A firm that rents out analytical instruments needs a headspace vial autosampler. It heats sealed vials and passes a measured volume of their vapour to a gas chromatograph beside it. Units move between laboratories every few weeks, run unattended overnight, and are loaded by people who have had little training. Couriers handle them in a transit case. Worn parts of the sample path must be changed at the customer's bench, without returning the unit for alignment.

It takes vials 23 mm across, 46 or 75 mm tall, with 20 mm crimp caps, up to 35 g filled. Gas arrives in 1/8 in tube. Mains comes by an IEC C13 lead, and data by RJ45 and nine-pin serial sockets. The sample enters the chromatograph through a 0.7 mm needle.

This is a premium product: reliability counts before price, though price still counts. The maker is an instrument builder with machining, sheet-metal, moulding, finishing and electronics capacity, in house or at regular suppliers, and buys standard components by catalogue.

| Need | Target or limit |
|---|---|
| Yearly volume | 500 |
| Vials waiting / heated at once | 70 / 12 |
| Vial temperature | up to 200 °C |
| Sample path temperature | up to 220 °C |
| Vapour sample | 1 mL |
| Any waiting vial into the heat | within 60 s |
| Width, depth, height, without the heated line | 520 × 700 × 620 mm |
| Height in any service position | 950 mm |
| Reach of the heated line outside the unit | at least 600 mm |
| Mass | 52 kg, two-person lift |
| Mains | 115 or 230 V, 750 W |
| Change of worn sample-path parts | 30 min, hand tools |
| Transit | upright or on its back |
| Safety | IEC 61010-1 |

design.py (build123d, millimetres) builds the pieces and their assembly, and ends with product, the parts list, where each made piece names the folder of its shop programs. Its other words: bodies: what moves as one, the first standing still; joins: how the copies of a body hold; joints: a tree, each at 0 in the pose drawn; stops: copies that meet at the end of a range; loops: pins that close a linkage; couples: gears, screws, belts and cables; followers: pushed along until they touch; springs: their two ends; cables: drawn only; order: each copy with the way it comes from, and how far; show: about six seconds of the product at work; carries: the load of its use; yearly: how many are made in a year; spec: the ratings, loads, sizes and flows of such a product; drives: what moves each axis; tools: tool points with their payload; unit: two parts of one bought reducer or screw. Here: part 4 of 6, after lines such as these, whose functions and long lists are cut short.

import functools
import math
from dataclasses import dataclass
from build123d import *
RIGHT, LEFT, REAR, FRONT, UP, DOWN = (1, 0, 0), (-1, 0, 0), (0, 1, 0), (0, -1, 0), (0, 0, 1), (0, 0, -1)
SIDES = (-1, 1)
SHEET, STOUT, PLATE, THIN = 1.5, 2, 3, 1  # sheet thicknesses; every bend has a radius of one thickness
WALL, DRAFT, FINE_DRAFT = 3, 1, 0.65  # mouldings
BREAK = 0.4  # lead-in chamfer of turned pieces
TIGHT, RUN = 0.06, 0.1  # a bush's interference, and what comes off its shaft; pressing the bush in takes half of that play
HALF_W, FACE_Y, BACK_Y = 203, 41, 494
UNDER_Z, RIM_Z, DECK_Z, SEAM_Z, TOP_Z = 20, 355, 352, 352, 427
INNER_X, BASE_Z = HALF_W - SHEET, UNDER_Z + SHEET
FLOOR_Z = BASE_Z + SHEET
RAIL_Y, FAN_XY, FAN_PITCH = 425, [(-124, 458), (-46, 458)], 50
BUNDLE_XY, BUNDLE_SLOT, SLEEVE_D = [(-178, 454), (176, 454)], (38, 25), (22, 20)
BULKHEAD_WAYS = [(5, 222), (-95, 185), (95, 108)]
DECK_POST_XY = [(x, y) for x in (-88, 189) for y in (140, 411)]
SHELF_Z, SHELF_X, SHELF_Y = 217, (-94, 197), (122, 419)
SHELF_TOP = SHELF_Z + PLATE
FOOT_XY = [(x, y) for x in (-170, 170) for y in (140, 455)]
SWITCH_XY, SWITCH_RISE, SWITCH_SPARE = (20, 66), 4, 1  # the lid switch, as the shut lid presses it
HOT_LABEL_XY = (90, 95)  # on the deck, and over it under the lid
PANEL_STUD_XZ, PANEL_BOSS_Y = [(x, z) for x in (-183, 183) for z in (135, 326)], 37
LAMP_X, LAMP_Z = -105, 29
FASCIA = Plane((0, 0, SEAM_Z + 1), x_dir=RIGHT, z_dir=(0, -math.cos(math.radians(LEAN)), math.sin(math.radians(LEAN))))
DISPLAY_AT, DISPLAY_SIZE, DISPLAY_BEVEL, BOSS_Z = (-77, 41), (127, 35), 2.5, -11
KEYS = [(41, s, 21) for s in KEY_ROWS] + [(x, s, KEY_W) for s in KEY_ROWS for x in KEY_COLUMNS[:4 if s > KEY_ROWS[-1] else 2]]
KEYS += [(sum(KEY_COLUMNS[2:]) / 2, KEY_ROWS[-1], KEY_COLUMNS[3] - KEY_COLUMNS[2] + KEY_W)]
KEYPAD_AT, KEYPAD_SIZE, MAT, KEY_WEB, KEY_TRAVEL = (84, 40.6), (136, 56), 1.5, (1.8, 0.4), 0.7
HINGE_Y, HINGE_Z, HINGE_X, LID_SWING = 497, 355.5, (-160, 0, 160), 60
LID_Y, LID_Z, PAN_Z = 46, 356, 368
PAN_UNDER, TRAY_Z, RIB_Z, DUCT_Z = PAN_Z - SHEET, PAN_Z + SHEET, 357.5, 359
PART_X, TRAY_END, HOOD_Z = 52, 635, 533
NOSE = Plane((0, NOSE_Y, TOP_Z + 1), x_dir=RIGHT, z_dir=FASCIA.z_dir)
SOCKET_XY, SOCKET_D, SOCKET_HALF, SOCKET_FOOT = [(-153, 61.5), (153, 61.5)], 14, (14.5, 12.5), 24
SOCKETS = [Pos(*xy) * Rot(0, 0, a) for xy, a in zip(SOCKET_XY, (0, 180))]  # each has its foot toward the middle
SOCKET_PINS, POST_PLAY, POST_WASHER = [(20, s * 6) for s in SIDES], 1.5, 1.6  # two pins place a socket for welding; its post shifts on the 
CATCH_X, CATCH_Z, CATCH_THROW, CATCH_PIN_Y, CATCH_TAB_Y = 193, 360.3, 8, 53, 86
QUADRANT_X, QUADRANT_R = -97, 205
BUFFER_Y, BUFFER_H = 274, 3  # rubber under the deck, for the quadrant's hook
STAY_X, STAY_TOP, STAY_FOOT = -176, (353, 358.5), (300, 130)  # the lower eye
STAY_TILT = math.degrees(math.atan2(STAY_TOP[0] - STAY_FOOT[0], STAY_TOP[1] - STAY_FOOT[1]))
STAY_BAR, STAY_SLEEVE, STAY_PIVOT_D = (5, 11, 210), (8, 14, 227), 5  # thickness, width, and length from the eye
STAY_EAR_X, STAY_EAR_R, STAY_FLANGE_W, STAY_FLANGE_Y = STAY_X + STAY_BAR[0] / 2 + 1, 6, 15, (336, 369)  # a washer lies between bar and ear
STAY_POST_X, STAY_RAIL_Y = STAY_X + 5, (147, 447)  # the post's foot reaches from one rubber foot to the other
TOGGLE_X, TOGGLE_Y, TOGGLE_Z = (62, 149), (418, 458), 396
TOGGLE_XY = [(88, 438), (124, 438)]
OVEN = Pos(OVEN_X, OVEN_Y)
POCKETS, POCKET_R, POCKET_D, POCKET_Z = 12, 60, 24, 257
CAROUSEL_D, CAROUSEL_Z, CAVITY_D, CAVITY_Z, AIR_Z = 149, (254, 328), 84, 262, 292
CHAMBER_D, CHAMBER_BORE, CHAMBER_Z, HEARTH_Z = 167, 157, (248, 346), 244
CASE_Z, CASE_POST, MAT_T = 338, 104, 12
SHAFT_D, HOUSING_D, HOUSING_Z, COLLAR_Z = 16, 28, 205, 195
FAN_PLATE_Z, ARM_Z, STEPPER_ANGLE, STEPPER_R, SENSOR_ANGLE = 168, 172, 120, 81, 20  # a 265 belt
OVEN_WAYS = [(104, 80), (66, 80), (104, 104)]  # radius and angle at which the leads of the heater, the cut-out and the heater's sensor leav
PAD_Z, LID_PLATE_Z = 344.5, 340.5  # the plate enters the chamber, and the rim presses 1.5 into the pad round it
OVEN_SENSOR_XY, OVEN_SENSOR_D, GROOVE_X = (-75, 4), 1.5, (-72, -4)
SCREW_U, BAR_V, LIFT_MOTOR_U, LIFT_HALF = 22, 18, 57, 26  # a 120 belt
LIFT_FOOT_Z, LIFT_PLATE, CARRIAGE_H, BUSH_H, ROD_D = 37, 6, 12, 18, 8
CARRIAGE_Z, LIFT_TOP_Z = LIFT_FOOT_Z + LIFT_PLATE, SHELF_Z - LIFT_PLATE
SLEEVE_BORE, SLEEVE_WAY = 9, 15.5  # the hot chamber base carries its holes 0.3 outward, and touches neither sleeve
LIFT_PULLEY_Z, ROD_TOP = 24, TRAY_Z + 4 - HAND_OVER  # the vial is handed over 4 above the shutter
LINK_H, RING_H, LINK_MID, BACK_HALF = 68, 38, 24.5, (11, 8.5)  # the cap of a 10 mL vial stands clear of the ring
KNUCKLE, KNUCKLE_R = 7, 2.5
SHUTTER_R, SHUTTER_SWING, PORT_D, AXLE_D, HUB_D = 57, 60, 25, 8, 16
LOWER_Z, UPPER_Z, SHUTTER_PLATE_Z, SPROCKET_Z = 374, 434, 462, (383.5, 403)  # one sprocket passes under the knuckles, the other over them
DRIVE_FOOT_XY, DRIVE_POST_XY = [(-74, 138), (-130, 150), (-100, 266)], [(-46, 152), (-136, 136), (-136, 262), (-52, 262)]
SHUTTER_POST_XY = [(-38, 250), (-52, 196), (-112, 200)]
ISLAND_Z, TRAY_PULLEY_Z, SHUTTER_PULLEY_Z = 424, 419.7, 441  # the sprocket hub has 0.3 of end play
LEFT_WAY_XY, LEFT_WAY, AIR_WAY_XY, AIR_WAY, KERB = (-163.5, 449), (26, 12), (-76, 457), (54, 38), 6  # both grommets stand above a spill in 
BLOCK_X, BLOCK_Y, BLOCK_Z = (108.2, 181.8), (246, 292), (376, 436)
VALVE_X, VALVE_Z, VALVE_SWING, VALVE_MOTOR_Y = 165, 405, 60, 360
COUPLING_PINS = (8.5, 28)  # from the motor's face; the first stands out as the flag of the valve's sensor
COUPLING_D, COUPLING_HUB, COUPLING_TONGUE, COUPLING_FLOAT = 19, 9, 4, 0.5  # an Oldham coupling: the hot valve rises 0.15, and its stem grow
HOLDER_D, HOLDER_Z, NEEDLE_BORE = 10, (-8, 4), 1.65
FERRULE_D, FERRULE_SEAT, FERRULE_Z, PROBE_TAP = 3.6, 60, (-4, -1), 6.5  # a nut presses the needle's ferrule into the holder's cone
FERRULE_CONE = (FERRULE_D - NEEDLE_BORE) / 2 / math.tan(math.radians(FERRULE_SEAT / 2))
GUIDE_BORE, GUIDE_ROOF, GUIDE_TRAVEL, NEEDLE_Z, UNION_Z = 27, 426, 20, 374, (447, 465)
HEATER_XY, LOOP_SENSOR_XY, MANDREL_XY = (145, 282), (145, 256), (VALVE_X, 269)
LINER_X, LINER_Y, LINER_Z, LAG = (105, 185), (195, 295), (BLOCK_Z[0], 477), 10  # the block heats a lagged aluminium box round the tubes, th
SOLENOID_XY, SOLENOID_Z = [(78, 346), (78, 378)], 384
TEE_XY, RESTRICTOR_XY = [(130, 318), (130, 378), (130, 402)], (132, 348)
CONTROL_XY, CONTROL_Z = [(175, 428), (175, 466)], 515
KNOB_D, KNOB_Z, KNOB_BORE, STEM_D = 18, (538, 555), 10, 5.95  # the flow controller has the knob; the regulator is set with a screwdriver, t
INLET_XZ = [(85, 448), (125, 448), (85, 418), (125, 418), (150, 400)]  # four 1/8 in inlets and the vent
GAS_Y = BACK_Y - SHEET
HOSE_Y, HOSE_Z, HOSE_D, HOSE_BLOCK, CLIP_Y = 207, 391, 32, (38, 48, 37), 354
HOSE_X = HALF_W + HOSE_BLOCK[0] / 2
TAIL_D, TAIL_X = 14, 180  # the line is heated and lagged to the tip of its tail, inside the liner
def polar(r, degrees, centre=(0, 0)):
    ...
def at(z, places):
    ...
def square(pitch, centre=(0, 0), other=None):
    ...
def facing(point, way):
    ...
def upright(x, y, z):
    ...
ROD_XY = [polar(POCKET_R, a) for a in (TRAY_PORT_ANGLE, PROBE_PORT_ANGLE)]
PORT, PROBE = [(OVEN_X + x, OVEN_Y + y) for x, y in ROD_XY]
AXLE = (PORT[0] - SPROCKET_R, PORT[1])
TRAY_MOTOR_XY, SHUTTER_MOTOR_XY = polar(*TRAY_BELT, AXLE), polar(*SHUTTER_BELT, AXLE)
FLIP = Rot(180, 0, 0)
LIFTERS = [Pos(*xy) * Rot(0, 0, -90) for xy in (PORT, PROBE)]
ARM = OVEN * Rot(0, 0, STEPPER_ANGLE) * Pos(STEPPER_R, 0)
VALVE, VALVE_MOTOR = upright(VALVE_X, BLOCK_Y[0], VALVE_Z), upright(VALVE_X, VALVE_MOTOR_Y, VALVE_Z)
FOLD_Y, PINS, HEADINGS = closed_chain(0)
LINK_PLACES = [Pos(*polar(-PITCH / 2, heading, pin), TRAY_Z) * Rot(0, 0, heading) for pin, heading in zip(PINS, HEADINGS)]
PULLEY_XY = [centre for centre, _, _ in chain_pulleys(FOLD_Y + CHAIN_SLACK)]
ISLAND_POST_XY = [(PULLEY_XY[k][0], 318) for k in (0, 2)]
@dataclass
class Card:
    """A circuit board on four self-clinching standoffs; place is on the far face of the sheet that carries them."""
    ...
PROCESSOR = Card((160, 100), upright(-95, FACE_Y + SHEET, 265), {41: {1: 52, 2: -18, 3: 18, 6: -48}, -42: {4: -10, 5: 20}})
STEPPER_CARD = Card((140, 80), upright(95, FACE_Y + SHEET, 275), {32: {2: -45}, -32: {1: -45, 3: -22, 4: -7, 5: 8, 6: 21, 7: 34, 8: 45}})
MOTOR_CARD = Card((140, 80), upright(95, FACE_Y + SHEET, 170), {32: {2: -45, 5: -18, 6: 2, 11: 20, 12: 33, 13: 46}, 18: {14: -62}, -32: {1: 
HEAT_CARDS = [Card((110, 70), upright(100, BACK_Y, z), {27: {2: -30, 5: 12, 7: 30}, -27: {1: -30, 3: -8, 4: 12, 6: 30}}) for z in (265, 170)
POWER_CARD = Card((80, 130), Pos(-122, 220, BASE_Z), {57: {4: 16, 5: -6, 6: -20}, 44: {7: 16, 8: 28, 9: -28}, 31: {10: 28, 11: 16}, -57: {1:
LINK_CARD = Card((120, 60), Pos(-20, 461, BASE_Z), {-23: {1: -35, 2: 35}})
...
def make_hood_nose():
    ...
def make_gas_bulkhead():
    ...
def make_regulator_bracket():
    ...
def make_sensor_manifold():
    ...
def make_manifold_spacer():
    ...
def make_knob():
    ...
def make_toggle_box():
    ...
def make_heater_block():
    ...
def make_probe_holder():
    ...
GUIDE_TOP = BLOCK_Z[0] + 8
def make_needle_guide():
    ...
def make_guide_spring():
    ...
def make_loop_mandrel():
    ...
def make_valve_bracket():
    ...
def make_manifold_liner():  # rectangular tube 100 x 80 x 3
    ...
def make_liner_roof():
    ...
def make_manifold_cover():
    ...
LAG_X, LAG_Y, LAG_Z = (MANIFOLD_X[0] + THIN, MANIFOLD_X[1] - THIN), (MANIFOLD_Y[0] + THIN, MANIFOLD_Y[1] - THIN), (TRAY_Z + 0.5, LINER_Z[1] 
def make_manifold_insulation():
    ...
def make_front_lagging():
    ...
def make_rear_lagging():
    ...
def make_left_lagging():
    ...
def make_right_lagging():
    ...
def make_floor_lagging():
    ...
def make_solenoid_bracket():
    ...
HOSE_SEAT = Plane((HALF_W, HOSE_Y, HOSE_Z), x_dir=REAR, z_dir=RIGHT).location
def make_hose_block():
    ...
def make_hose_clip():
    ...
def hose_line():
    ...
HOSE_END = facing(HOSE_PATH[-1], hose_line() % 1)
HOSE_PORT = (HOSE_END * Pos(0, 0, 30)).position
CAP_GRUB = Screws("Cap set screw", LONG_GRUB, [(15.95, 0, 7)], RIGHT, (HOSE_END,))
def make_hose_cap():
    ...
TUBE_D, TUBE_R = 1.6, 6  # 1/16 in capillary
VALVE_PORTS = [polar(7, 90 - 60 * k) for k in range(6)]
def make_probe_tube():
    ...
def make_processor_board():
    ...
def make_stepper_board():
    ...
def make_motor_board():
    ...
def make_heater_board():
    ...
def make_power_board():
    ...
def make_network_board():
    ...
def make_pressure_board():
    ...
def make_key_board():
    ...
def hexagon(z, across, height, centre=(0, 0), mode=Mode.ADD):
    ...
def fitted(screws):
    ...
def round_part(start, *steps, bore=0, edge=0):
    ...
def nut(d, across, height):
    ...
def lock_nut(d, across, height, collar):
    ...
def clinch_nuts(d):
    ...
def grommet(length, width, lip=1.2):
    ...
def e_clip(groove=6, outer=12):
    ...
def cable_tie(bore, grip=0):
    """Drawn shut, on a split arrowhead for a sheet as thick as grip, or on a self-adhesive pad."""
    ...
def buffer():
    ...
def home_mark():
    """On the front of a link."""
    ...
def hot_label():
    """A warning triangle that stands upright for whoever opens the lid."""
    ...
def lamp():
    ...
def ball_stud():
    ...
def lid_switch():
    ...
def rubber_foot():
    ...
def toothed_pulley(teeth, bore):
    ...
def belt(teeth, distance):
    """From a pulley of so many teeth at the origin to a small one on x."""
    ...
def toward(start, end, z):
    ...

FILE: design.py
def motor(steps, spigot, mounts, depth, flats=0):
    """A motor's case behind its face at z = 0: steps of (diameter, length)."""
    with BuildPart() as p:
        z = 0
        for d, length in steps:
            pegs([(0, 0, z)], DOWN, d, length)
            z -= length
        if flats:
            extrude(oblong((-flats / 2, flats / 2), (-flats / 2, flats / 2)), -100, mode=Mode.INTERSECT)
        pegs([(0, 0, 0)], UP, spigot, 2)
        holes([(0, 0, -20)], UP, 5.06, 30)
        holes(at(0, mounts), DOWN, 3, depth)
    return p.part


@functools.cache
def flatted(part, z, side=1):
    """With a flat on its 5 mm end, toward x."""
    return part - Pos(side * (FLAT + 1), 0, sum(z) / 2) * Box(2, 6, z[1] - z[0])


def motor_shaft(length):
    return flatted(round_part(-20, (5, length)), (max(4, length - 20), length))


def cross_drilled(part, z):
    return part - Pos(0, 0, z) * Rot(0, 90, 0) * Cylinder(1, 6)


LIFT_MOTOR_XY, FAN_MOTOR_XY = [(0, s * 11) for s in SIDES], [xyz[:2] for xyz in FAN_MOTOR_SCREWS.points]


def lead_screw():
    return flatted(round_part(LIFT_PULLEY_Z, (5, CARRIAGE_Z), (8, LIFT_TOP_Z), (5, LIFT_TOP_Z + 5.5)), (LIFT_PULLEY_Z, LIFT_FOOT_Z), -1)


def lead_nut():
    with BuildPart() as p:
        top = CARRIAGE_Z + CARRIAGE_H
        turned(CARRIAGE_Z + 1, (9.95, top), (22, top + 3), bore=[(8.1, top + 3)], edge=0)
        clear(NUT_SCREWS, own=LIFTERS[0] * Pos(SCREW_U, 0))
    return p.part


@functools.cache
def slot_sensor():
    with BuildPart() as p:
        slab((-3.5, 3.5), (-9, 7), (0, 13))
        slab((-12.5, 12.5), (0, 7), (0, 3))
        slab((-4, 4), (-9, 0), (4, 9), Mode.SUBTRACT)
        pierce(SENSOR_EARS, 3.2)
    return p.part


def light_eye():
    with BuildPart() as p:
        slab((0, 7), (-12, 12), (-10, 5))
        slab((7, 10), (-5, 5), (-10, 5))
        holes([(0, s * 9, -6) for s in SIDES], RIGHT, 3.2, 10)
    return p.part


def pull_spring():
    with BuildPart() as p:
        span = ANCHOR_XY[0] - SPRING_XY[0]
        pegs([(6, 0, -2)], RIGHT, 5, span - 12)
        slab((0, span), (-0.5, 0.5), (0, 1))
        pegs([(0, 0, 0), (span, 0, 0)], UP, 5.4, 1)
        pierce([(0, 0), (span, 0)], 3.2)
    return p.part


def band_heater():
    with BuildPart() as p:
        turned(262, (CHAMBER_D + 8, 322), bore=[(CHAMBER_D, 322)], edge=0)
        for (_, a), d in zip(OVEN_WAYS[::2], (20, 10)):  # terminal box and sensor pocket
            pegs([(*polar(CHAMBER_D / 2 + 3, a), 275)], (*polar(1, a), 0), d, 8)
        slab((-5.5, 5.5), (-CHAMBER_D / 2 - 2, -BAND_R - 4), (262, 322))
        slab((-1.5, 1.5), (0, -BAND_R - 5), (262, 322), Mode.SUBTRACT)
        holes(BAND_SCREWS.points, LEFT, 3.4, 4)
        holes(BAND_SCREWS.points, LEFT, 3, 12)
    return p.part


def flanged_box(size, ears, screws, centre, z, ear_t=1):
    """A case that stands at z on a base plate, with the holes of its screws."""
    with BuildPart() as p:
        for (w, d), h in ((size[:2], size[2]), (ears, ear_t)):
            extrude(oblong((centre[0] - w / 2, centre[0] + w / 2), (centre[1] - d / 2, centre[1] + d / 2), 2, level(z)), h)
        clear(screws, own=True)
    return p.part


def cut_out():
    with BuildPart() as p:
        pegs([(0, 0, 0)], UP, 16, 10)
        slab((-15.5, 15.5), (-4, 4), (0, 1))
        clear(CUT_OUT_SCREWS, own=True)
    return p.part


def oven_sensor():
    """It lies in the lid plate's groove, with its tip bent down into the air that returns to the fan."""
    (x, y), z = OVEN_SENSOR_XY, LID_PLATE_Z + OVEN_SENSOR_D / 2
    with BuildPart() as p:
        with BuildLine() as path:
            FilletPolyline((x, y, PAD_Z + 10), (x, y, z), (GROOVE_X[1] - 3, y, z), (0, y, z - 3), radius=2 * OVEN_SENSOR_D)
        with BuildSketch(level(PAD_Z + 10)):
            with Locations(OVEN_SENSOR_XY):
                Circle(OVEN_SENSOR_D / 2 - 0.01)
        sweep(path=path.wire())
    return p.part


def transformer():
    with BuildPart() as p:
        x, y = TRANSFORMER_XY
        for half_x, half_y, r, z, height in ((48, 41, 2, 0, 2), (48, 23, 2, 0, 82), (31, 42, 10, 18, 48)):  # foot, EI 96 core, windings
            extrude(oblong((x - half_x, x + half_x), (y - half_y, y + half_y), r, level(FLOOR_Z + z)), height)
        holes(at(FLOOR_Z, STUD_XY), UP, 4.8, 2)
    return p.part


def power_supply():
    with BuildPart() as p:
        with Locations((*SUPPLY_XY, FLOOR_Z + SUPPLY_SIZE[2] / 2)):
            Box(*SUPPLY_SIZE)
        holes(SUPPLY_SCREWS.points, UP, 4, 8)
    return p.part


def mains_inlet():
    with BuildPart() as p:
        slab((-14.8, 14.8), (-24.8, 24.8), (0, 34))
        extrude(oblong((-25, 25), (-28, 28), 5), -3)
        slab((-12, 12), (-22, -4), (-3, 13), Mode.SUBTRACT)  # IEC 60320 C14
        slab((-8, 8), (10, 22), (-7, -3))
        holes([(s * 20, 0, -3) for s in SIDES], UP, 3.4, 3)
    return p.part


def cooling_fan():
    with BuildPart() as p:
        extrude(oblong((-30, 30), (-30, 30), 4), -25)
        for a in range(0, 360, 90):
            extrude(sector(14, 28, a + 4, a + 86), 25, dir=DOWN, mode=Mode.SUBTRACT)
        holes(at(0, square(FAN_PITCH)), DOWN, 3.5, 25)
    return p.part


def display():
    with BuildPart() as p:
        slab((-71, 71), (-23, 23), (BOSS_Z, -WALL))
        slab((-79.7, 79.7), (-27, 27), (BOSS_Z - Card.THICK, BOSS_Z))
        holes([(x - DISPLAY_AT[0], y - DISPLAY_AT[1], z) for x, y, z in DISPLAY_SCREWS.points], UP, 3.1, 3)
    return p.part


def hinge_leaf(moving):
    with BuildPart() as p:
        y, screws = (BACK_Y - HINGE_Y, BACK_Y - HINGE_Y + SHEET), HINGE_LID_SCREWS if moving else HINGE_FOOT_SCREWS
        slab((-20, 20), y, (3.2, 11) if moving else (-17, -3.2))
        for x in [(-9.9, 9.9)] if moving else [(-20, -10), (10, 20)]:
            slab(x, y, (0, 3.2 if moving else -3.2))
            pegs([(x[0], 0, 0)], RIGHT, 5.8, x[1] - x[0])
        pegs([(-20, 0, 0)], RIGHT, 3.06 if moving else 3, 40, Mode.SUBTRACT if moving else Mode.ADD)
        clear(screws, own=Pos(0, HINGE_Y, HINGE_Z))
    return p.part


def flat_section(size, r, z, grow=0.0, mode=Mode.ADD):
    extrude(oblong(*[(-v / 2 - grow, v / 2 + grow) for v in size[:2]], r + grow, level(z[0])), z[1] - z[0], mode=mode)


def stay_bar():
    """Along z from its eye, like the sleeve."""
    with BuildPart() as p:
        flat_section(STAY_BAR, 0.8, (-STAY_PIVOT_D, STAY_BAR[2]))
        holes([(-5, 0, 0)], RIGHT, STAY_PIVOT_D + 0.1, 10)
    return p.part


def stay_sleeve():
    with BuildPart() as p:
        flat_section(STAY_SLEEVE, 2, (0, STAY_SLEEVE[2]))
        pegs([(-4.8, 0, 0)], RIGHT, 15, 9.6)
        flat_section(STAY_BAR, 0.8, (12, STAY_SLEEVE[2]), 0.05, Mode.SUBTRACT)
        holes([(-5, 0, 0)], RIGHT, 8.1, 10)
    return p.part


def clevis_pin():
    """Along z from under its head, through ear, washer and bar."""
    return round_part(-1.5, (8, 0), (STAY_PIVOT_D, STAY_GRIP), (4, STAY_GRIP + 0.75), (STAY_PIVOT_D, STAY_GRIP + 2.5))


STAY_GRIP = STAY_EAR_X + SHEET - STAY_X + STAY_BAR[0] / 2 + 0.1


def six_port_valve():
    with BuildPart() as p:
        turned(-78, (12, -40), (21.9, 0), edge=0)
        extrude(oblong((-16, 16), (-16, 16), 2), 9)
        pegs([(0, 0, 9)], UP, 22, 8)
        for port in VALVE_PORTS:
            hexagon(17, 5, 5, port)
        holes(at(17, VALVE_PORTS), UP, TUBE_D, 5)
        holes([(0, 0, -78)], UP, 5.06, 60)
        clear(VALVE_SCREWS, own=VALVE)
    return p.part


def needle():
    with BuildPart() as p:
        revolve(outline([(0, NEEDLE_Z), (0.8, NEEDLE_Z + 3), (0.8, UNION_Z[0] + 5), (0.25, UNION_Z[0] + 5), (0.25, NEEDLE_Z + 4), (0, NEEDLE_Z + 4)], plane=Plane.XZ), Axis.Z)
        holes([(0, 0, NEEDLE_Z + 5)], RIGHT, 0.4, 1)
    return p.part


def ferrule():
    with BuildPart() as p:
        (seat, top), tip = FERRULE_Z, FERRULE_Z[0] - FERRULE_CONE
        revolve(outline([(TUBE_D / 2, tip), (NEEDLE_BORE / 2, tip), (FERRULE_D / 2, seat), (FERRULE_D / 2, top), (TUBE_D / 2, top)], plane=Plane.XZ), Axis.Z)
    return p.part


def probe_nut():
    with BuildPart() as p:
        turned(FERRULE_Z[1], (6, HOLDER_Z[1] + 2), edge=0)
        hexagon(HOLDER_Z[1] + 2, 8, 4)
        holes([(0, 0, FERRULE_Z[1])], UP, TUBE_D + 0.1, 20)
    return p.part


TONGUES = [((-COUPLING_D / 2, COUPLING_D / 2), (-COUPLING_TONGUE / 2, COUPLING_TONGUE / 2))[::s] for s in SIDES]
DISC_Z = [z + s * (COUPLING_HUB + COUPLING_FLOAT) / 2 for z, s in zip(COUPLING_PINS, (1, -1))]


def coupling_hub(k):
    with BuildPart() as p:
        z, s = COUPLING_PINS[k], 1 - 2 * k
        slab(*TONGUES[k], (z, z + s * (COUPLING_HUB / 2 + COUPLING_TONGUE)))
        slab(*[(-COUPLING_D, COUPLING_D)] * 2, (z - COUPLING_HUB / 2, z + COUPLING_HUB / 2))
        pegs([(0, 0, 0)], UP, COUPLING_D, 40, Mode.INTERSECT)
        pierce([(0, 0)], 5)
        holes([(0, -COUPLING_D, z)], REAR, 2, 2 * COUPLING_D)
    return p.part


def coupling_disc():
    with BuildPart() as p:
        turned(DISC_Z[0], (COUPLING_D, DISC_Z[1]), bore=[(7, DISC_Z[1])], edge=0)
        for tongue, z in zip(TONGUES, DISC_Z):
            slab(*tongue, (z - COUPLING_TONGUE, z + COUPLING_TONGUE), Mode.SUBTRACT)
    return p.part


def pressure_sensor():
    with BuildPart() as p:
        slab((-6.6, 6.6), (-5.6, 5.6), (0, GAUGE_H))
        turned(GAUGE_H, (GAUGE_PORT, GAUGE_H + 5), edge=0)
        holes([(0, 0, GAUGE_H + 5)], DOWN, 1, 8)
    return p.part


def o_ring(bore, cord):
    with BuildPart() as p:
        Torus((bore + cord) / 2, cord / 2)
    return p.part


def tube_connector():
    """M6 with a face seal below; nut and ferrule above."""
    with BuildPart() as p:
        turned(-5, (6, 0), edge=0)
        hexagon(0, 10, 4)
        hexagon(4, 6.35, CONNECTOR_H - 4)
        holes([(0, 0, -5)], UP, TUBE_D, 20)
    return p.part


def solenoid():
    with BuildPart() as p:
        extrude(oblong((-10, 10), (-10, 10), 1), 16)
        extrude(oblong((-11, 11), (-11, 11), 2, level(17)), 26)
        pegs([(0, 0, 16)], UP, 8, 30)
        pegs([(-15, 0, 11)], RIGHT, 8, 30)
        holes([(s * 6, 0, 0) for s in SIDES], UP, 3, 6)
    return p.part


def regulator(stem_top, slotted=False):
    with BuildPart() as p:
        stem = stem_top - CONTROL_Z + SHEET
        extrude(oblong((-15, 15), (-15, 15), 3), -26)
        turned(0, (10, 12), (STEM_D, stem), edge=0)
        pegs([(s * 8, 0, -26) for s in SIDES], DOWN, 9, 14)
        if slotted:
            slab((-0.5, 0.5), (-STEM_D, STEM_D), (stem - 1.5, stem), Mode.SUBTRACT)
    return p.part


def gas_toggle():
    with BuildPart() as p:
        extrude(oblong((-8, 8), (-8, 8), 1), 24)
        turned(-24, (3.5, -9), (8, 0), edge=0)
    return p.part


def tee():
    with BuildPart() as p:
        slab((-8, 8), (-5, 5), (0, 11))
        pierce([(0, 0)], 3.2)
    return p.part


def bulkhead_union():
    """A nut and ferrule for 1/8 in tube outside, and for 1/16 in tube inside."""
    with BuildPart() as p:
        turned(-20, (8, 14), edge=0)
        for z, across, height in ((-20, 11, 11), (-4, 11, 4), (14, 6.35, 7)):
            hexagon(z, across, height)
        holes([(0, 0, -20)], UP, 3.2, 16)
        holes([(0, 0, -20)], UP, TUBE_D, 41)
    return p.part


def transfer_line():
    with BuildPart() as p:
        line = hose_line()
        with BuildSketch(Plane(line @ 0, z_dir=UP)):
            Circle(HOSE_D / 2)
        sweep(path=line)
        pegs([line @ 0], DOWN, 19.95, 12)
        pegs([line @ 0], DOWN, TAIL_D + 1, HOSE_BLOCK[2] / 2 + TAIL_D / 2 + 0.5)
        pegs([(HOSE_X, HOSE_Y, HOSE_Z)], LEFT, TAIL_D, HOSE_X - TAIL_X)
        for d, end in ((19.9, 14.5), (9.9, 30)):  # the capillary is swaged into a stainless M6 port, in which the needle's ferrule seats
            pegs([line @ 1 - (line % 1) * 0.5], line % 1, d, end + 0.5)
        for d, depth in ((6, 14), (0.8, 28)):
            holes([HOSE_PORT], -(line % 1), d, depth)
    return p.part


def vial():
    with BuildPart() as p:
        wall = [(0, 0), (10.5, 0), (11.4, 0.9), (11.4, 63), (8.5, 67), (8.5, 70), (10.2, 70), (10.2, 77), (1, 77), (1, 74), (6.5, 74), (6.5, 66), (10.2, 62), (10.2, 1.5), (0, 1.5)]
        revolve(outline(wall, plane=Plane.XZ), Axis.Z)
    return p.part


if __name__ == "__main__":
    link, pin, standoff, small_pulley = make_vial_link(), round_part(0, (2.04, 2 * KNUCKLE), edge=0.3), round_part(0, (4.2, 8), bore=3), toothed_pulley(SMALL_TEETH, 5)
    gearmotor, stepper = motor([(37, 26), (35, 34), (28, 12)], 12, GEARMOTOR_XY, 6), motor([(54, 40)], 22, square(31), 5, 42.3)
    lift_motor, lift_belt = motor([(28, 28), (26, 34), (22, 10)], 9.9, LIFT_MOTOR_XY, 6), belt(SMALL_TEETH, LIFT_MOTOR_U - SCREW_U)
    many = lambda part, places: [place * part for place in places]
    spots = lambda places, z=0, frame=Pos(): [frame * Pos(x, y, z) for x, y in places]
    bars = [lifter * Pos(*uv) for lifter in LIFTERS for uv in BAR_UV]
    bearings = [lifter * Pos(SCREW_U, 0, z) for lifter in LIFTERS for z in (CARRIAGE_Z - 5, LIFT_TOP_Z)]
    lift_motors = [lifter * Pos(LIFT_MOTOR_U, 0, CARRIAGE_Z) * FLIP for lifter in LIFTERS]
    gearmotors, steppers = [Pos(*TRAY_MOTOR_XY, UPPER_Z + STOUT) * Rot(0, 180, 0), VALVE_MOTOR * Rot(0, 0, 90)], [ARM * Pos(0, 0, ARM_Z), Pos(*SHUTTER_MOTOR_XY, SHUTTER_PLATE_Z + PLATE) * Rot(0, 180, 0)]
    catches = [Plane((s * CATCH_X, LID_Y + SHEET, CATCH_Z), x_dir=RIGHT, z_dir=REAR).location for s in SIDES]
    hinges, front = [Pos(x, HINGE_Y, HINGE_Z) for x in HINGE_X], upright(0, 0, 0)
    bundle_ways = [Pos(*xy, z) * Rot(0, 0, 90) for xy, z in zip(BUNDLE_XY + BUNDLE_XY[1:], (RIM_Z - SHEET, RIM_Z - SHEET, PAN_UNDER))]
    stay_foot, stay_top = [Plane(point, x_dir=REAR, z_dir=LEFT).location for point in ((STAY_POST_X, *STAY_FOOT), (STAY_EAR_X + SHEET, *STAY_TOP))]
    studs = lambda y: [facing((x, y, z), REAR) for x, z in PANEL_STUD_XZ]
    cross_pins = [Pos(VALVE_X, VALVE_MOTOR_Y - y, VALVE_Z - down) for y, down in zip(COUPLING_PINS, (8, 9))]
    ties = lambda name: [place for _, place in TIES[name].values()]
    assembly = Compound(children=[
        Pos() * make_base_pan(),  # Base pan
        Pos() * make_hatch(),  # Hatch
        Pos() * make_front_bulkhead(),  # Front bulkhead
        Pos() * make_rear_panel(),  # Rear panel
        Pos() * make_drip_shield(),  # Drip shield
        Pos() * make_left_side(),  # Left side
        Pos() * make_right_side(),  # Right side
        Pos() * make_rear_rail(),  # Rear rail
        Pos() * make_deck_ledge(),  # Deck ledge
        Pos() * make_deck(),  # Deck
        *many(make_well_wall(), [OVEN * Rot(0, 0, a) for a in (0, 180)]),  # Well wall
        *many(make_oven_leg(), LEGS),  # Oven leg
        Pos() * make_oven_brace(),  # Oven brace
        Pos() * make_shelf(),  # Shelf
        *many(make_deck_post(), spots(DECK_POST_XY[::2])),  # Deck post
        *many(make_ledge_post(), spots(DECK_POST_XY[1::2])),  # Ledge post
        *many(make_lid_post(), spots(SOCKET_XY)),  # Lid post
        *many(round_part(-POST_WASHER, (12, 0), bore=4.3), spots(SOCKET_XY, DECK_Z - SHEET)),  # Lid post washer
        Pos(QUADRANT_X, BUFFER_Y, DECK_Z - SHEET) * buffer(),  # Lid buffer
        Pos(*SWITCH_XY, DECK_Z - SHEET) * lid_switch(),  # Lid switch
        Pos(*SWITCH_XY, PAN_UNDER) * round_part(-18, (4, 0), edge=0.5),  # Switch plunger
        *many(hot_label(), [Pos(*HOT_LABEL_XY, DECK_Z), Pos(*HOT_LABEL_XY, PAN_UNDER) * FLIP]),  # Hot label
        Pos() * make_stay_post(),  # Stay post
        front * make_front_panel(),  # Front panel
        *many(ball_stud(), studs(PANEL_BOSS_Y)),  # Ball stud
        *many(round_part(-1.5, (13, 0), (9.08, 3), bore=4.1), studs(FACE_Y)),  # Stud grommet
        front * make_plinth(),  # Plinth
        FASCIA.location * make_fascia(),  # Fascia
        FASCIA.location * make_key_mat(),  # Key mat
        *many(round_part(BOSS_Z + KEY_TRAVEL, (4, BOSS_Z + MAT - KEY_WEB[1])), spots([key[:2] for key in KEYS], 0, FASCIA.location)),  # Contact pill
        FASCIA.location * Pos(*KEYPAD_AT, BOSS_Z) * Rot(0, 180, 0) * make_key_board(),  # Key board
        FASCIA.location * Pos(*DISPLAY_AT) * display(),  # Display
        *many(make_fascia_bracket(), EARS),  # Fascia bracket
        upright(LAMP_X, WALL, LAMP_Z) * lamp(),  # Power lamp
        *many(rubber_foot(), spots(FOOT_XY)),  # Foot
        *clinch_nuts(3),  # Small clinch nut
        *clinch_nuts(4),  # Large clinch nut
        *many(round_part(0, (4, 10)), spots(STUD_XY, BASE_Z)),  # Transformer stud
        *many(lock_nut(4, 7, 3.2, 1.8), spots(STUD_XY, FLOOR_Z + 2)),  # Transformer nut
        *many(grommet(*BUNDLE_SLOT), bundle_ways + [upright(x, FACE_Y + SHEET, z) for x, z in BULKHEAD_WAYS]),  # Bundle grommet
        Pos(*LEFT_WAY_XY, TRAY_Z) * FLIP * Rot(0, 0, 90) * grommet(*LEFT_WAY, KERB),  # Tray grommet
        Pos(*AIR_WAY_XY, TRAY_Z) * FLIP * Rot(0, 0, 90) * grommet(*AIR_WAY, KERB),  # Air grommet
        Pos() * transformer(),  # Transformer
        Pos() * power_supply(),  # Power supply
        Pos() * flanged_box((50, 45, 30), (70, 16), FILTER_SCREWS, FILTER_XY, FLOOR_Z),  # Line filter
        Pos() * flanged_box((40, 44, 24), (58, 44), RELAY_SCREWS, RELAY_XY, FLOOR_Z, 3),  # Heater relay

        *many(round_part(0, (9, 1), bore=4.3), [Pos(*point) for point in LUG_AT] + [facing(REAR_LUG, FRONT)] + spots([EARTH_STUD_XY, *BOND_XY.values()], FLOOR_Z)),  # Earth lug
        Pos(*EARTH_STUD_XY, BASE_Z) * round_part(0, (4, 10)),  # Earth stud
        Pos(*EARTH_STUD_XY, FLOOR_Z + 1) * lock_nut(4, 7, 3.2, 1.8),  # Earth nut
        *many(cable_tie(TIE_BORE, SHEET), ties("Cable tie")),  # Cable tie
        *many(cable_tie(TIE_BORE, PLATE), ties("Plate tie")),  # Plate tie
        *many(cable_tie(LOOM_BORE, PLATE), ties("Loom tie")),  # Loom tie
        *many(cable_tie(TIE_BORE), ties("Adhesive tie")),  # Adhesive tie
        upright(INLET_AT[0], BACK_Y, INLET_AT[1]) * mains_inlet(),  # Mains inlet
        *many(cooling_fan(), spots(FAN_XY, RIM_Z - SHEET)),  # Cooling fan
        *many(lock_nut(3, 5.5, 2.4, 1.6), [place * Pos(0, 0, -SHEET - 25) * FLIP for place in FAN_SCREWS.places]),  # Cooling fan nut
        PROCESSOR.board * make_processor_board(),  # Processor board
        STEPPER_CARD.board * make_stepper_board(),  # Stepper board
        MOTOR_CARD.board * make_motor_board(),  # Motor board
        *many(make_heater_board(), [c.board for c in HEAT_CARDS]),  # Heater board
        POWER_CARD.board * make_power_board(),  # Power board
        LINK_CARD.board * make_network_board(),  # Network board
        PRESSURE_CARD.board * make_pressure_board(),  # Pressure board
        *many(pressure_sensor(), spots(GAUGE_XY, 0, GAUGES)),  # Pressure sensor
        *many(o_ring(GAUGE_PORT, 1.5), spots(GAUGE_XY, GAUGE_H + GAUGE_SEAL[1] / 2, GAUGES)),  # Sensor seal
        *many(make_manifold_spacer(), spots([xyz[:2] for xyz in GAUGE_SCREWS.points], 0, GAUGES)),  # Manifold spacer
        GAUGES * make_sensor_manifold(),  # Sensor manifold
        *many(tube_connector(), spots(GAUGE_XY, GAUGE_TOP, GAUGES)),  # Tube connector
        *many(standoff, [s for c in BASE_CARDS + BULKHEAD_CARDS + HEAT_CARDS + [PRESSURE_CARD] for s in c.standoffs]),  # Standoff
        OVEN * make_bearing_housing(),  # Bearing housing
        *many(round_part(0, (20 + TIGHT, 12), bore=SHAFT_D, edge=BREAK), [OVEN * Pos(0, 0, z) for z in (HOUSING_Z, CHAMBER_Z[0] - 12)]),  # Shaft bush
        *many(make_thrust_washer(), [OVEN * Pos(0, 0, z) for z in (CHAMBER_Z[0], HOUSING_Z - 2.1)]),  # Thrust washer
        SHAFT_PLACE * make_carousel_shaft(),  # Carousel shaft
        OVEN * make_shaft_collar(),  # Shaft collar
        OVEN * make_sensor_disc(),  # Sensor disc
        OVEN * make_carousel(),  # Carousel
        OVEN * make_fan_screen(),  # Fan screen
        OVEN * make_impeller(),  # Impeller
        OVEN * make_impeller_hub(),  # Impeller hub
        OVEN * Pos(0, 0, FAN_PLATE_Z) * motor([(56, 46)], 16, FAN_MOTOR_XY, 7),  # Fan motor
        OVEN * Pos(0, 0, FAN_PLATE_Z) * Rot(0, 0, 30) * motor_shaft(AIR_Z + 5 - FAN_PLATE_Z),  # Fan shaft
        OVEN * make_fan_plate(),  # Fan plate
        *many(make_fan_post(), spots(FAN_POST_XY, 0, OVEN)),  # Fan post
        OVEN * make_chamber(),  # Chamber
        OVEN * make_chamber_base(),  # Chamber base
        *many(make_chamber_spacer(), spots(CHAMBER_XY, 0, OVEN)),  # Chamber spacer
        OVEN * band_heater(),  # Band heater
        CUT_OUTS[0] * cut_out(),  # Thermal cut-out
        *many(round_part(LIFT_TOP_Z, (13.9, SHELF_TOP), (18, HEARTH_Z), (13.9, CHAMBER_Z[0] + 2), bore=SLEEVE_BORE), spots(ROD_XY, 0, OVEN)),  # Ceramic sleeve
        *many(make_floor_insulation(), [OVEN * Pos(0, 0, SHELF_TOP + MAT_T * k) for k in range(2)]),  # Floor insulation
        *many(make_wall_insulation(), [OVEN * Pos(0, 0, HEARTH_Z + (CASE_Z - THIN - MAT_T - HEARTH_Z) * k / 7) for k in range(8)]),  # Wall insulation
        *many(make_oven_post(), spots(square(2 * CASE_POST), 0, OVEN)),  # Oven post
        OVEN * make_oven_enclosure(),  # Oven enclosure
        ARM * make_stepper_arm(),  # Stepper arm
        *many(make_arm_post(), spots(ARM_POST_XY, 0, ARM)),  # Arm post
        ARM * Pos(*ANCHOR_XY) * make_anchor_post(),  # Anchor post
        ARM * Pos(*SPRING_XY, ARM_Z - 1) * pull_spring(),  # Belt spring
        *many(stepper, steppers),  # Stepper motor
        *many(motor_shaft(24), steppers),  # Stepper shaft
        *many(small_pulley, SMALL_PULLEYS),  # Small pulley
        WHEEL * toothed_pulley(WHEEL_TEETH, SHAFT_D),  # Carousel wheel
        WHEEL * belt(WHEEL_TEETH, STEPPER_R),  # Carousel belt
        *many(slot_sensor(), LIFT_SENSOR_PLACES + [CAROUSEL_SENSOR, SHUTTER_SENSOR, VALVE_SENSOR]),  # Slot sensor
        *many(make_sensor_spacer(), spots(SENSOR_EARS, 0, CAROUSEL_SENSOR)),  # Sensor spacer
        *many(make_plate_spacer(), spots(LID_PLATE_XY, 0, OVEN)),  # Plate spacer
        *many(make_lifter_foot(), LIFTERS),  # Lifter foot
        *many(make_lifter_head(), LIFTERS),  # Lifter head
        *many(make_guide_bar(), bars),  # Guide bar
        bars[2] * make_stroke_stop(),  # Stroke stop
        *many(make_carriage(), LIFTERS),  # Carriage
        *many(make_carriage_bush(), bars),  # Carriage bush
        *many(make_lift_rod(), LIFTERS),  # Lift rod
        *many(make_sensor_strip(), LIFTERS),  # Sensor strip
        *many(lead_screw(), [lifter * Pos(SCREW_U, 0) for lifter in LIFTERS]),  # Lead screw
        *many(lead_nut(), [lifter * Pos(SCREW_U, 0) for lifter in LIFTERS]),  # Lead nut
        *many(round_part(0, (16, 5), bore=8.6), bearings),  # Bearing outer ring
        *many(round_part(0, (8.5, 5), bore=5), bearings),  # Bearing inner ring
        *many(lift_motor, lift_motors),  # Lift motor
        *many(motor_shaft(19), lift_motors),  # Lift motor shaft
        *many(lift_belt, [lifter * Pos(SCREW_U, 0, LIFT_PULLEY_Z) for lifter in LIFTERS]),  # Lift belt
        Pos(*PORT, POCKET_Z) * vial(),  # Vial
        Pos() * make_lid_pan(),  # Lid pan
        Pos() * make_stiffener(),  # Stiffener
        *many(make_lid_socket(), SOCKETS),  # Lid socket
        Pos() * make_air_duct(),  # Air duct
        Pos() * make_left_catch_bracket(),  # Left catch bracket
        Pos() * make_right_catch_bracket(),  # Right catch bracket
        *many(make_catch_bolt(), catches),  # Catch bolt
        *many(make_catch_collar(), catches),  # Catch collar
        *many(make_catch_spring(), [c * Pos(0, 0, CATCH_SEAT) for c in catches]),  # Catch spring
        *many(round_part(0, (3, 20), edge=0.3), [facing((s * (CATCH_X - 5.2), CATCH_PIN_Y, CATCH_Z), (s, 0, 0)) for s in SIDES]),  # Catch pin
        *many(make_catch_button(), [Plane((s * (HALF_W + 0.3), CATCH_PIN_Y, CATCH_Z), x_dir=REAR, z_dir=(s, 0, 0)).location for s in SIDES]),  # Catch button
        *many(hinge_leaf(False), hinges),  # Fixed hinge leaf
        *many(hinge_leaf(True), hinges),  # Lid hinge leaf
        Pos() * make_stay_bracket(),  # Stay bracket
        *many(lock_nut(3, 5.5, 2.4, 1.6), [place * Pos(0, 0, -3 * SHEET) * FLIP for place in STAY_EAR_SCREWS.places]),  # Stay bracket nut
        Pos(STAY_X, *STAY_FOOT) * Rot(-STAY_TILT, 0, 0) * stay_sleeve(),  # Stay sleeve
        Pos(STAY_X, *STAY_TOP) * Rot(180 - STAY_TILT, 0, 0) * stay_bar(),  # Stay bar
        stay_foot * round_part(-11, (6, 0), (8, 10), (6, 10.75), (8, 13)),  # Stay pin
        facing((STAY_POST_X + PLATE, *STAY_FOOT), RIGHT) * lock_nut(6, 10, 5.2, 1.8),  # Stay nut
        stay_top * clevis_pin(),  # Stay pivot
        stay_top * Pos(0, 0, SHEET) * round_part(0, (10, 1), bore=5.3),  # Stay washer
        stay_top * Pos(0, 0, STAY_GRIP + 0.02) * e_clip(4, 9),  # Stay clip
        Pos() * make_quadrant(),  # Quadrant
        OVEN * make_pad_strip(),  # Pad strip
        OVEN * make_pad_filling(),  # Pad filling
        OVEN * make_pad_wadding(),  # Pad wadding
        OVEN * make_pad_cloth(),  # Pad cloth
        OVEN * make_oven_lid_plate(),  # Oven lid plate
        OVEN * make_sensor_cover(),  # Sensor cover
        OVEN * oven_sensor(),  # Oven sensor
        Pos(*PORT) * make_tray_port_bush(),  # Tray port bush
        Pos(*PROBE) * make_probe_port_bush(),  # Probe port bush
        Pos() * make_tray(),  # Tray
        *many(link, LINK_PLACES),  # Vial link
        LINK_PLACES[0] * home_mark(),  # Home mark
        *many(pin, spots(PINS, TRAY_Z + LINK_MID - KNUCKLE)),  # Link pin
        *many(make_pulley_post(), spots(PULLEY_XY)),  # Pulley post
        *many(make_chain_pulley(), spots(PULLEY_XY)),  # Chain pulley
        *many(e_clip(), spots(PULLEY_XY, PULLEY_Z[1] + 0.2) + [Pos(*AXLE, z) for z in AXLE_CLIP_Z] + [stay_foot * Pos(0, 0, 10.02)]),  # Clip ring
        *many(make_island_post(), spots(ISLAND_POST_XY)),  # Island post
        *many(make_island_cover(), [Pos(x, 0) for x, _ in ISLAND_POST_XY]),  # Island cover
        Pos(*AXLE) * make_shutter(),  # Shutter
        Pos(*AXLE) * make_shutter_axle(),  # Shutter axle
        Pos(*AXLE) * make_shutter_bush(),  # Shutter bush
        Pos(*AXLE) * make_shutter_disc(),  # Shutter disc
        *many(make_sprocket(), [Pos(*AXLE, z) for z in SPROCKET_Z]),  # Sprocket
        Pos(*AXLE) * make_sprocket_hub(),  # Sprocket hub
        *many(make_hub_bush(), [Pos(*AXLE, LOWER_Z + PLATE), Pos(*AXLE, UPPER_Z) * FLIP]),  # Hub bush
        Pos(*AXLE, SHUTTER_PLATE_Z + PLATE) * make_axle_bush(),  # Axle bush
        Pos() * make_lower_bracket(),  # Lower bracket
        Pos() * make_upper_bracket(),  # Upper bracket
        Pos(*LOOM_XY) * round_part(UPPER_Z - 1, (18.08, UPPER_Z + STOUT), (20, UPPER_Z + STOUT + 1.5), bore=15.5),  # Loom bush
        *many(round_part(SHELF_Z - 1.5, (17, SHELF_Z), (14.08, SHELF_TOP), bore=11), spots([polar(*way) for way in OVEN_WAYS], 0, OVEN)),  # Cable bush
        Pos() * make_shutter_bracket(),  # Shutter bracket
        *many(make_drive_foot(), spots(DRIVE_FOOT_XY)),  # Drive foot
        *many(make_drive_post(), spots(DRIVE_POST_XY)),  # Drive post
        *many(make_shutter_spacer(), spots(SHUTTER_POST_XY)),  # Shutter spacer
        *many(gearmotor, gearmotors),  # Gearmotor
        *many(cross_drilled(motor_shaft(17), COUPLING_PINS[0]), gearmotors),  # Gearmotor shaft
        TRAY_PULLEY * toothed_pulley(TRAY_TEETH, HUB_D),  # Tray pulley
        SHUTTER_PULLEY * toothed_pulley(SHUTTER_TEETH, AXLE_D),  # Shutter pulley
        toward(AXLE, TRAY_MOTOR_XY, TRAY_PULLEY_Z) * belt(TRAY_TEETH, math.dist(AXLE, TRAY_MOTOR_XY)),  # Tray belt
        toward(AXLE, SHUTTER_MOTOR_XY, SHUTTER_PULLEY_Z) * belt(SHUTTER_TEETH, math.dist(AXLE, SHUTTER_MOTOR_XY)),  # Shutter belt
        Pos() * make_chain_guide(),  # Chain guide
        Pos() * make_chain_keeper(),  # Chain keeper
        Pos() * make_drive_cover(),  # Drive cover
        *many(light_eye(), [Pos(PART_X + SHEET, y, z) for y, z in EYE_YZ]),  # Light eye
        Pos() * make_pneumatics_base(),  # Pneumatics base
        Pos() * make_hood(),  # Hood
        Pos() * make_hood_bracket(),  # Hood bracket
        NOSE.location * make_hood_nose(),  # Hood nose
        Pos() * make_gas_bulkhead(),  # Gas bulkhead
        Pos() * make_regulator_bracket(),  # Regulator bracket
        Pos(*CONTROL_XY[0], CONTROL_Z - SHEET) * regulator(KNOB_Z[0] + KNOB_BORE),  # Flow controller
        Pos(*CONTROL_XY[1], CONTROL_Z - SHEET) * regulator(HOOD_Z - 2, slotted=True),  # Pressure regulator
        *many(nut(10, 16, 5), spots(CONTROL_XY, CONTROL_Z)),  # Regulator nut
        Pos(*CONTROL_XY[0]) * make_knob(),  # Knob
        *many(bulkhead_union(), [upright(x, BACK_Y, z) for x, z in INLET_XZ]),  # Gas union
        *many(nut(8, 13, 4), [upright(x, GAS_Y, z) for x, z in INLET_XZ] + spots(TOGGLE_XY, TOGGLE_Z - SHEET - 4) + spots([SWITCH_XY], DECK_Z)),  # Panel nut
        Pos() * make_toggle_box(),  # Toggle box
        *many(gas_toggle(), spots(TOGGLE_XY, TOGGLE_Z)),  # Gas toggle
        *many(tee(), spots(TEE_XY, TRAY_Z)),  # Tee
        Pos(*RESTRICTOR_XY, TRAY_Z) * round_part(0, (14, 11), bore=3.2),  # Restrictor
        Pos() * make_solenoid_bracket(),  # Solenoid bracket
        *many(solenoid(), spots(SOLENOID_XY, SOLENOID_Z)),  # Solenoid valve
        Pos() * make_heater_block(),  # Heater block
        *many(round_part(TRAY_Z, (8, BLOCK_Z[0]), bore=3.4), spots(BLOCK_FOOT_XY)),  # Block spacer
        Pos(*HEATER_XY, BLOCK_Z[1]) * round_part(-38, (6.45, 2)),  # Cartridge heater
        Pos(*LOOP_SENSOR_XY, BLOCK_Z[1]) * round_part(-22, (3.15, 3)),  # Loop sensor
        CUT_OUTS[1] * cut_out(),  # Loop cut-out
        Pos(*PROBE, BLOCK_Z[1]) * make_probe_holder(),  # Probe holder
        Pos(*PROBE) * needle(),  # Probe needle
        Pos(*PROBE, BLOCK_Z[1]) * ferrule(),  # Probe ferrule
        Pos(*PROBE, BLOCK_Z[1]) * probe_nut(),  # Probe nut
        Pos(*PROBE, UNION_Z[0]) * nut(TUBE_D, 7, UNION_Z[1] - UNION_Z[0]),  # Probe union
        Pos() * make_probe_tube(),  # Probe tube
        Pos(*PROBE) * make_needle_guide(),  # Needle guide
        Pos(*PROBE, GUIDE_TOP) * make_guide_spring(),  # Guide spring
        Pos(*MANDREL_XY, BLOCK_Z[1]) * make_loop_mandrel(),  # Loop mandrel
        Pos(*MANDREL_XY, BLOCK_Z[1] + 2) * round_part(0, (31.2, 22), bore=27.91),  # Sample loop
        VALVE * six_port_valve(),  # Valve body
        VALVE * Rot(0, 0, 90) * cross_drilled(round_part(-92, (5, -18)), BLOCK_Y[0] - VALVE_MOTOR_Y + COUPLING_PINS[1]),  # Valve rotor
        VALVE_MOTOR * coupling_hub(0),  # Coupling
        VALVE_MOTOR * coupling_disc(),  # Coupling disc
        VALVE_MOTOR * coupling_hub(1),  # Valve hub
        cross_pins[0] * round_part(0, (2.04, 26), edge=0.3),  # Flag pin
        cross_pins[1] * round_part(0, (2.04, 18), edge=0.3),  # Coupling pin
        Pos() * make_valve_bracket(),  # Valve bracket
        Pos() * make_manifold_liner(),  # Manifold liner
        Pos() * make_liner_roof(),  # Liner roof
        Pos() * make_manifold_cover(),  # Manifold cover
        Pos() * make_manifold_insulation(),  # Manifold insulation
        upright(0, LINER_Y[0], 0) * make_front_lagging(),  # Front lagging
        upright(0, LAG_Y[1], 0) * make_rear_lagging(),  # Rear lagging
        Plane.YZ.offset(LAG_X[0]).location * make_left_lagging(),  # Left lagging
        Plane.YZ.offset(LINER_X[1]).location * make_right_lagging(),  # Right lagging
        Pos() * make_floor_lagging(),  # Floor lagging
        HOSE_SEAT * make_hose_block(),  # Hose block
        Pos() * make_hose_clip(),  # Hose clip
        Pos() * transfer_line(),  # Transfer line
        HOSE_END * make_hose_cap(),  # Hose cap
        HOSE_END * round_part(16, (3, 18), (6, 30), (8, 40), (0.7, 75), bore=0.4),  # Transfer needle
        *fitted(FOOT_SCREWS),  # Foot screw
        *fitted(HATCH_SCREWS),  # Hatch screw
        *fitted(SUPPLY_SCREWS),  # Supply screw
        *fitted(FILTER_SCREWS),  # Filter screw
        *fitted(RELAY_SCREWS),  # Relay screw
        *fitted(EARTH_SCREWS),  # Earth screw
        *fitted(LID_EARTH_SCREW),  # Lid earth screw
        *fitted(OVEN_EARTH_SCREW),  # Oven earth screw
        *fitted(REAR_EARTH_SCREW),  # Rear earth screw
        *fitted(STAY_POST_SCREWS),  # Stay post screw
        *fitted(BASE_CARD_SCREWS),  # Base board screw
        *fitted(LEG_SCREWS),  # Leg screw
        *fitted(SHELF_SCREWS),  # Shelf screw
        *fitted(BRACE_SCREWS),  # Brace screw
        *fitted(BULKHEAD_SCREWS),  # Bulkhead screw
        *fitted(DECK_EDGE_SCREWS),  # Deck edge screw
        *fitted(FRONT_CARD_SCREWS),  # Front board screw
        *fitted(PLINTH_SCREWS),  # Plinth screw
        *fitted(DISPLAY_SCREWS),  # Display screw

        *fitted(KEYPAD_SCREWS),  # Key board screw
        *fitted(FASCIA_SCREWS),  # Fascia screw
        *fitted(FASCIA_EAR_SCREWS),  # Fascia bracket screw
        *fitted(DECK_POST_SCREWS),  # Deck post screw
        *fitted(DECK_SCREWS),  # Deck screw
        *fitted(LEDGE_SCREW),  # Ledge screw
        *fitted(LID_POST_SCREWS),  # Lid post screw
        *fitted(REAR_SCREWS),  # Rear panel screw
        *fitted(RAIL_SCREWS),  # Rail screw
        *fitted(HEAT_CARD_SCREWS),  # Heater board screw
        *fitted(INLET_SCREWS),  # Inlet screw
        *fitted(SHIELD_SCREWS),  # Drip shield screw
        *fitted(FAN_SCREWS),  # Cooling fan screw
        *fitted(SIDE_REAR_SCREWS),  # Side rear screw
        *fitted(LEFT_FRONT_SCREWS),  # Left front screw
        *fitted(RIGHT_FRONT_SCREWS),  # Right front screw
        *fitted(SIDE_FOOT_SCREWS),  # Side foot screw
        *fitted(HINGE_FOOT_SCREWS),  # Hinge screw
        *fitted(HINGE_LID_SCREWS),  # Lid hinge screw
        *fitted(HOUSING_SCREWS),  # Housing screw
        *fitted(FAN_POST_SCREWS),  # Fan post screw
        *fitted(FAN_PLATE_SCREWS),  # Fan plate screw
        *fitted(FAN_MOTOR_SCREWS),  # Fan motor screw
        *fitted(ARM_POST_SCREWS),  # Arm post screw
        *fitted(ARM_SCREWS),  # Arm screw
        *fitted(SPRING_SCREWS),  # Spring screw
        *fitted(STEPPER_SCREWS),  # Stepper screw
        *fitted(CASE_POST_SCREWS),  # Oven post screw
        *fitted(CASE_SCREWS),  # Oven top screw
        *fitted(CHAMBER_SCREWS),  # Chamber screw
        *fitted(BAND_SCREWS),  # Band screw
        *fitted(CUT_OUT_SCREWS),  # Cut-out screw
        *fitted(CAROUSEL_SCREWS),  # Carousel screw
        *fitted(SCREEN_SCREWS),  # Screen screw
        *fitted(IMPELLER_SCREWS),  # Impeller screw
        *fitted(DISC_SCREWS),  # Disc screw
        *fitted(CAROUSEL_SENSOR_SCREWS),  # Carousel sensor screw
        *fitted(FAN_GRUB),  # Impeller set screw
        *fitted(COLLAR_GRUB),  # Collar set screw
        *fitted(LIFTER_SCREWS),  # Lifter screw
        *fitted(BAR_SCREWS),  # Bar screw
        *fitted(LIFT_MOTOR_SCREWS),  # Lift motor screw
        *fitted(ROD_SCREWS),  # Rod screw
        *fitted(STOP_GRUB),  # Stop set screw
        *fitted(NUT_SCREWS),  # Nut screw
        *fitted(STRIP_SCREWS),  # Sensor strip screw
        *fitted(LIFT_SENSOR_SCREWS),  # Lift sensor screw
        *fitted(TRAY_SCREWS),  # Tray screw
        *fitted(HEAD_BASE_SCREWS),  # Pneumatics base screw
        *fitted(STAY_EAR_SCREWS),  # Stay bracket screw
        *fitted(QUADRANT_SCREWS),  # Quadrant screw
        *fitted(LID_PLATE_SCREWS),  # Lid plate screw
        *fitted(SENSOR_COVER_SCREWS),  # Sensor cover screw
        *fitted(PULLEY_POST_SCREWS),  # Pulley post screw
        *fitted(REAR_POST_SCREWS),  # Rear post screw
        *fitted(ISLAND_SCREWS),  # Island screw
        *fitted(DRIVE_SCREWS),  # Drive unit screw
        *fitted(LOWER_SCREWS),  # Lower bracket screw
        *fitted(UPPER_SCREWS),  # Upper bracket screw
        *fitted(LOWER_SPROCKET_SCREWS),  # Lower sprocket screw
        *fitted(UPPER_SPROCKET_SCREWS),  # Upper sprocket screw
        *fitted(TRAY_MOTOR_SCREWS),  # Tray motor screw
        *fitted(SHUTTER_MOTOR_SCREWS),  # Shutter motor screw
        *fitted(SHUTTER_PLATE_SCREWS),  # Shutter bracket screw
        *fitted(SHUTTER_DISC_SCREWS),  # Shutter disc screw
        *fitted(SHUTTER_SENSOR_SCREWS),  # Shutter sensor screw
        *fitted(COVER_SCREWS),  # Drive cover screw
        *fitted(EYE_SCREWS),  # Eye screw
        *fitted(GUIDE_RAIL_SCREWS),  # Chain guide screw
        *fitted(KEEPER_SCREWS),  # Chain keeper screw
        *fitted(BLOCK_SCREWS),  # Heater block screw
        *fitted(HEATER_GRUB),  # Heater set screw
        *fitted(SENSOR_GRUB),  # Sensor set screw
        *fitted(HOLDER_SCREWS),  # Probe holder screw
        *fitted(MANDREL_SCREWS),  # Mandrel screw
        *fitted(VALVE_SCREWS),  # Valve screw
        *fitted(VALVE_BRACKET_SCREWS),  # Valve bracket screw
        *fitted(VALVE_MOTOR_SCREWS),  # Valve motor screw
        *fitted(VALVE_SENSOR_SCREWS),  # Valve sensor screw
        *fitted(LINER_SCREWS),  # Liner screw
        *fitted(MANIFOLD_SCREWS),  # Manifold cover screw
        *fitted(SOLENOID_SCREWS),  # Solenoid screw
        *fitted(SOLENOID_BRACKET_SCREWS),  # Solenoid bracket screw
        *fitted(GAS_LEFT_SCREWS),  # Left hood screw
        *fitted(GAS_RIGHT_SCREWS),  # Right hood screw
        *fitted(LIP_SCREWS),  # Hood lip screw
        *fitted(KNOB_GRUB),  # Knob set screw
        *fitted(CONTROL_SCREWS),  # Regulator bracket screw
        *fitted(PRESSURE_SCREWS),  # Pressure board screw
        *fitted(GAUGE_SCREWS),  # Sensor manifold screw
        *fitted(NOSE_SCREWS),  # Hood nose screw
        *fitted(HOSE_BLOCK_SCREWS),  # Hose block screw
        *fitted(HOSE_GRUB),  # Hose set screw
        *fitted(CAP_GRUB),  # Cap set screw
        *fitted(CLIP_SCREWS),  # Hose clip screw
        *fitted(TEE_SCREWS),  # Tee screw
        *fitted(PULLEY_GRUBS),  # Pulley set screw
        *fitted(WHEEL_GRUB),  # Wheel set screw
        *fitted(TRAY_GRUB),  # Tray set screw
        *fitted(SHUTTER_GRUB),  # Shutter set screw
    ])


def some(name, *numbers):
    return [f"{name}-{n}" for n in numbers or (1,)]


def every(name, count):
    return some(name, *range(1, count + 1))


def put(copies, way=UP, travel=150):
    """way: where it comes from, or a list of moves from its place outward."""
    copies = [copies if copies[0] == "@" or copies[-1].isdigit() else copies + "-1"] if isinstance(copies, str) else copies
    return [{"put": copies, **({"path": way} if isinstance(way, list) else {"from": way, "travel": travel})}]


def drive(*sets, only=None):
    """Screws go in along their own axes."""
    steps = {}
    for screws in sets:
        for k, (copy, place) in enumerate(zip(screws.copies, screws.places)):
            if only is None or k in only:
                steps.setdefault((screws.name, tuple(round(v, 6) for v in Plane(place).z_dir)), []).append(copy)
    return [{"put": copies, "from": list(way), "travel": int(max(s.length for s in sets)) + 2} for (_, way), copies in steps.items()]


def start(sheet):
    """The first piece of a group; its self-clinching nuts and cable ties go in before anything else is fitted."""
    sheet, steps = sheet if sheet[-1].isdigit() else sheet + "-1", {}
    for kind, carried in (NUTS | TIES).items():
        for copy, (carrier, place) in carried.items():
            if carrier == sheet:
                steps.setdefault((kind, tuple(round(v, 6) for v in Plane(place).z_dir)), []).append(copy)
    return [{"put": [sheet]}, *[step for (kind, way), copies in steps.items() for step in put(copies, way, 3 if kind in NUTS else 8)]]


def group(name, first, steps, way=UP, travel=150):
    return [{"group": name, "steps": start(first) + steps}, *put("@" + name, way, travel)]


def nutted(sheet, way, travel):
    return group(sheet.lower().replace("-", " "), sheet, [], way, travel)


def laid(copy, how="wound"):  # a belt is looped over its pulleys, and its motor then drawn back
    return [{"put": [copy], "in_place": how}]


def past(steps, aside):
    """These steps, the last with a belt or links held aside."""
    return [*steps[:-1], {**steps[-1], "aside": aside}]


def members(steps):
    return [c for step in steps for c in (members(step["steps"]) if "group" in step else step["put"]) if c[0] != "@"]


def lifter_steps(k):
    n, pair = k + 1, (2 * k, 2 * k + 1)
    both = [i + 1 for i in pair]
    strip = group(f"sensor strip {n}", f"Sensor strip-{n}", put(some("Slot sensor", *both), LEFT, 30) + drive(LIFT_SENSOR_SCREWS, only=range(4 * k, 4 * k + 4)), [(0, -14, 0), (60, 0, 0)])
    return group(f"lifter {n}", f"Lifter foot-{n}", [
        *put([f"Bearing outer ring-{both[0]}", f"Bearing inner ring-{both[0]}"], UP, 20),
        *put(some("Guide bar", *both), UP, 20),
        *group(f"carriage {n}", f"Carriage-{n}", put(some("Carriage bush", *both), UP, 20) + put([f"Lead nut-{n}", f"Lead screw-{n}"], UP, 50)
               + drive(NUT_SCREWS, only=pair) + put(f"Lift rod-{n}", UP, 20) + drive(ROD_SCREWS, only=[k]), UP, 200),
        *(put("Stroke stop", UP, 40) if k else []),
        *group(f"lifter head {n}", f"Lifter head-{n}", put([f"Bearing outer ring-{both[1]}", f"Bearing inner ring-{both[1]}"], DOWN, 20), UP, 30),
        *drive(BAR_SCREWS, only=pair), *(drive(STOP_GRUB) if k else []),  # tightened once the carriage has been run from end to end
        *strip, *drive(STRIP_SCREWS, only=pair), *put([f"Lift motor-{n}", f"Lift motor shaft-{n}"], [(0, 0, 22), (0, -40, 0)]), *drive(LIFT_MOTOR_SCREWS, only=pair),
        *put(some("Small pulley", *both), DOWN, 20), *drive(PULLEY_GRUBS, only=pair), *laid(f"Lift belt-{n}")], DOWN, 80)
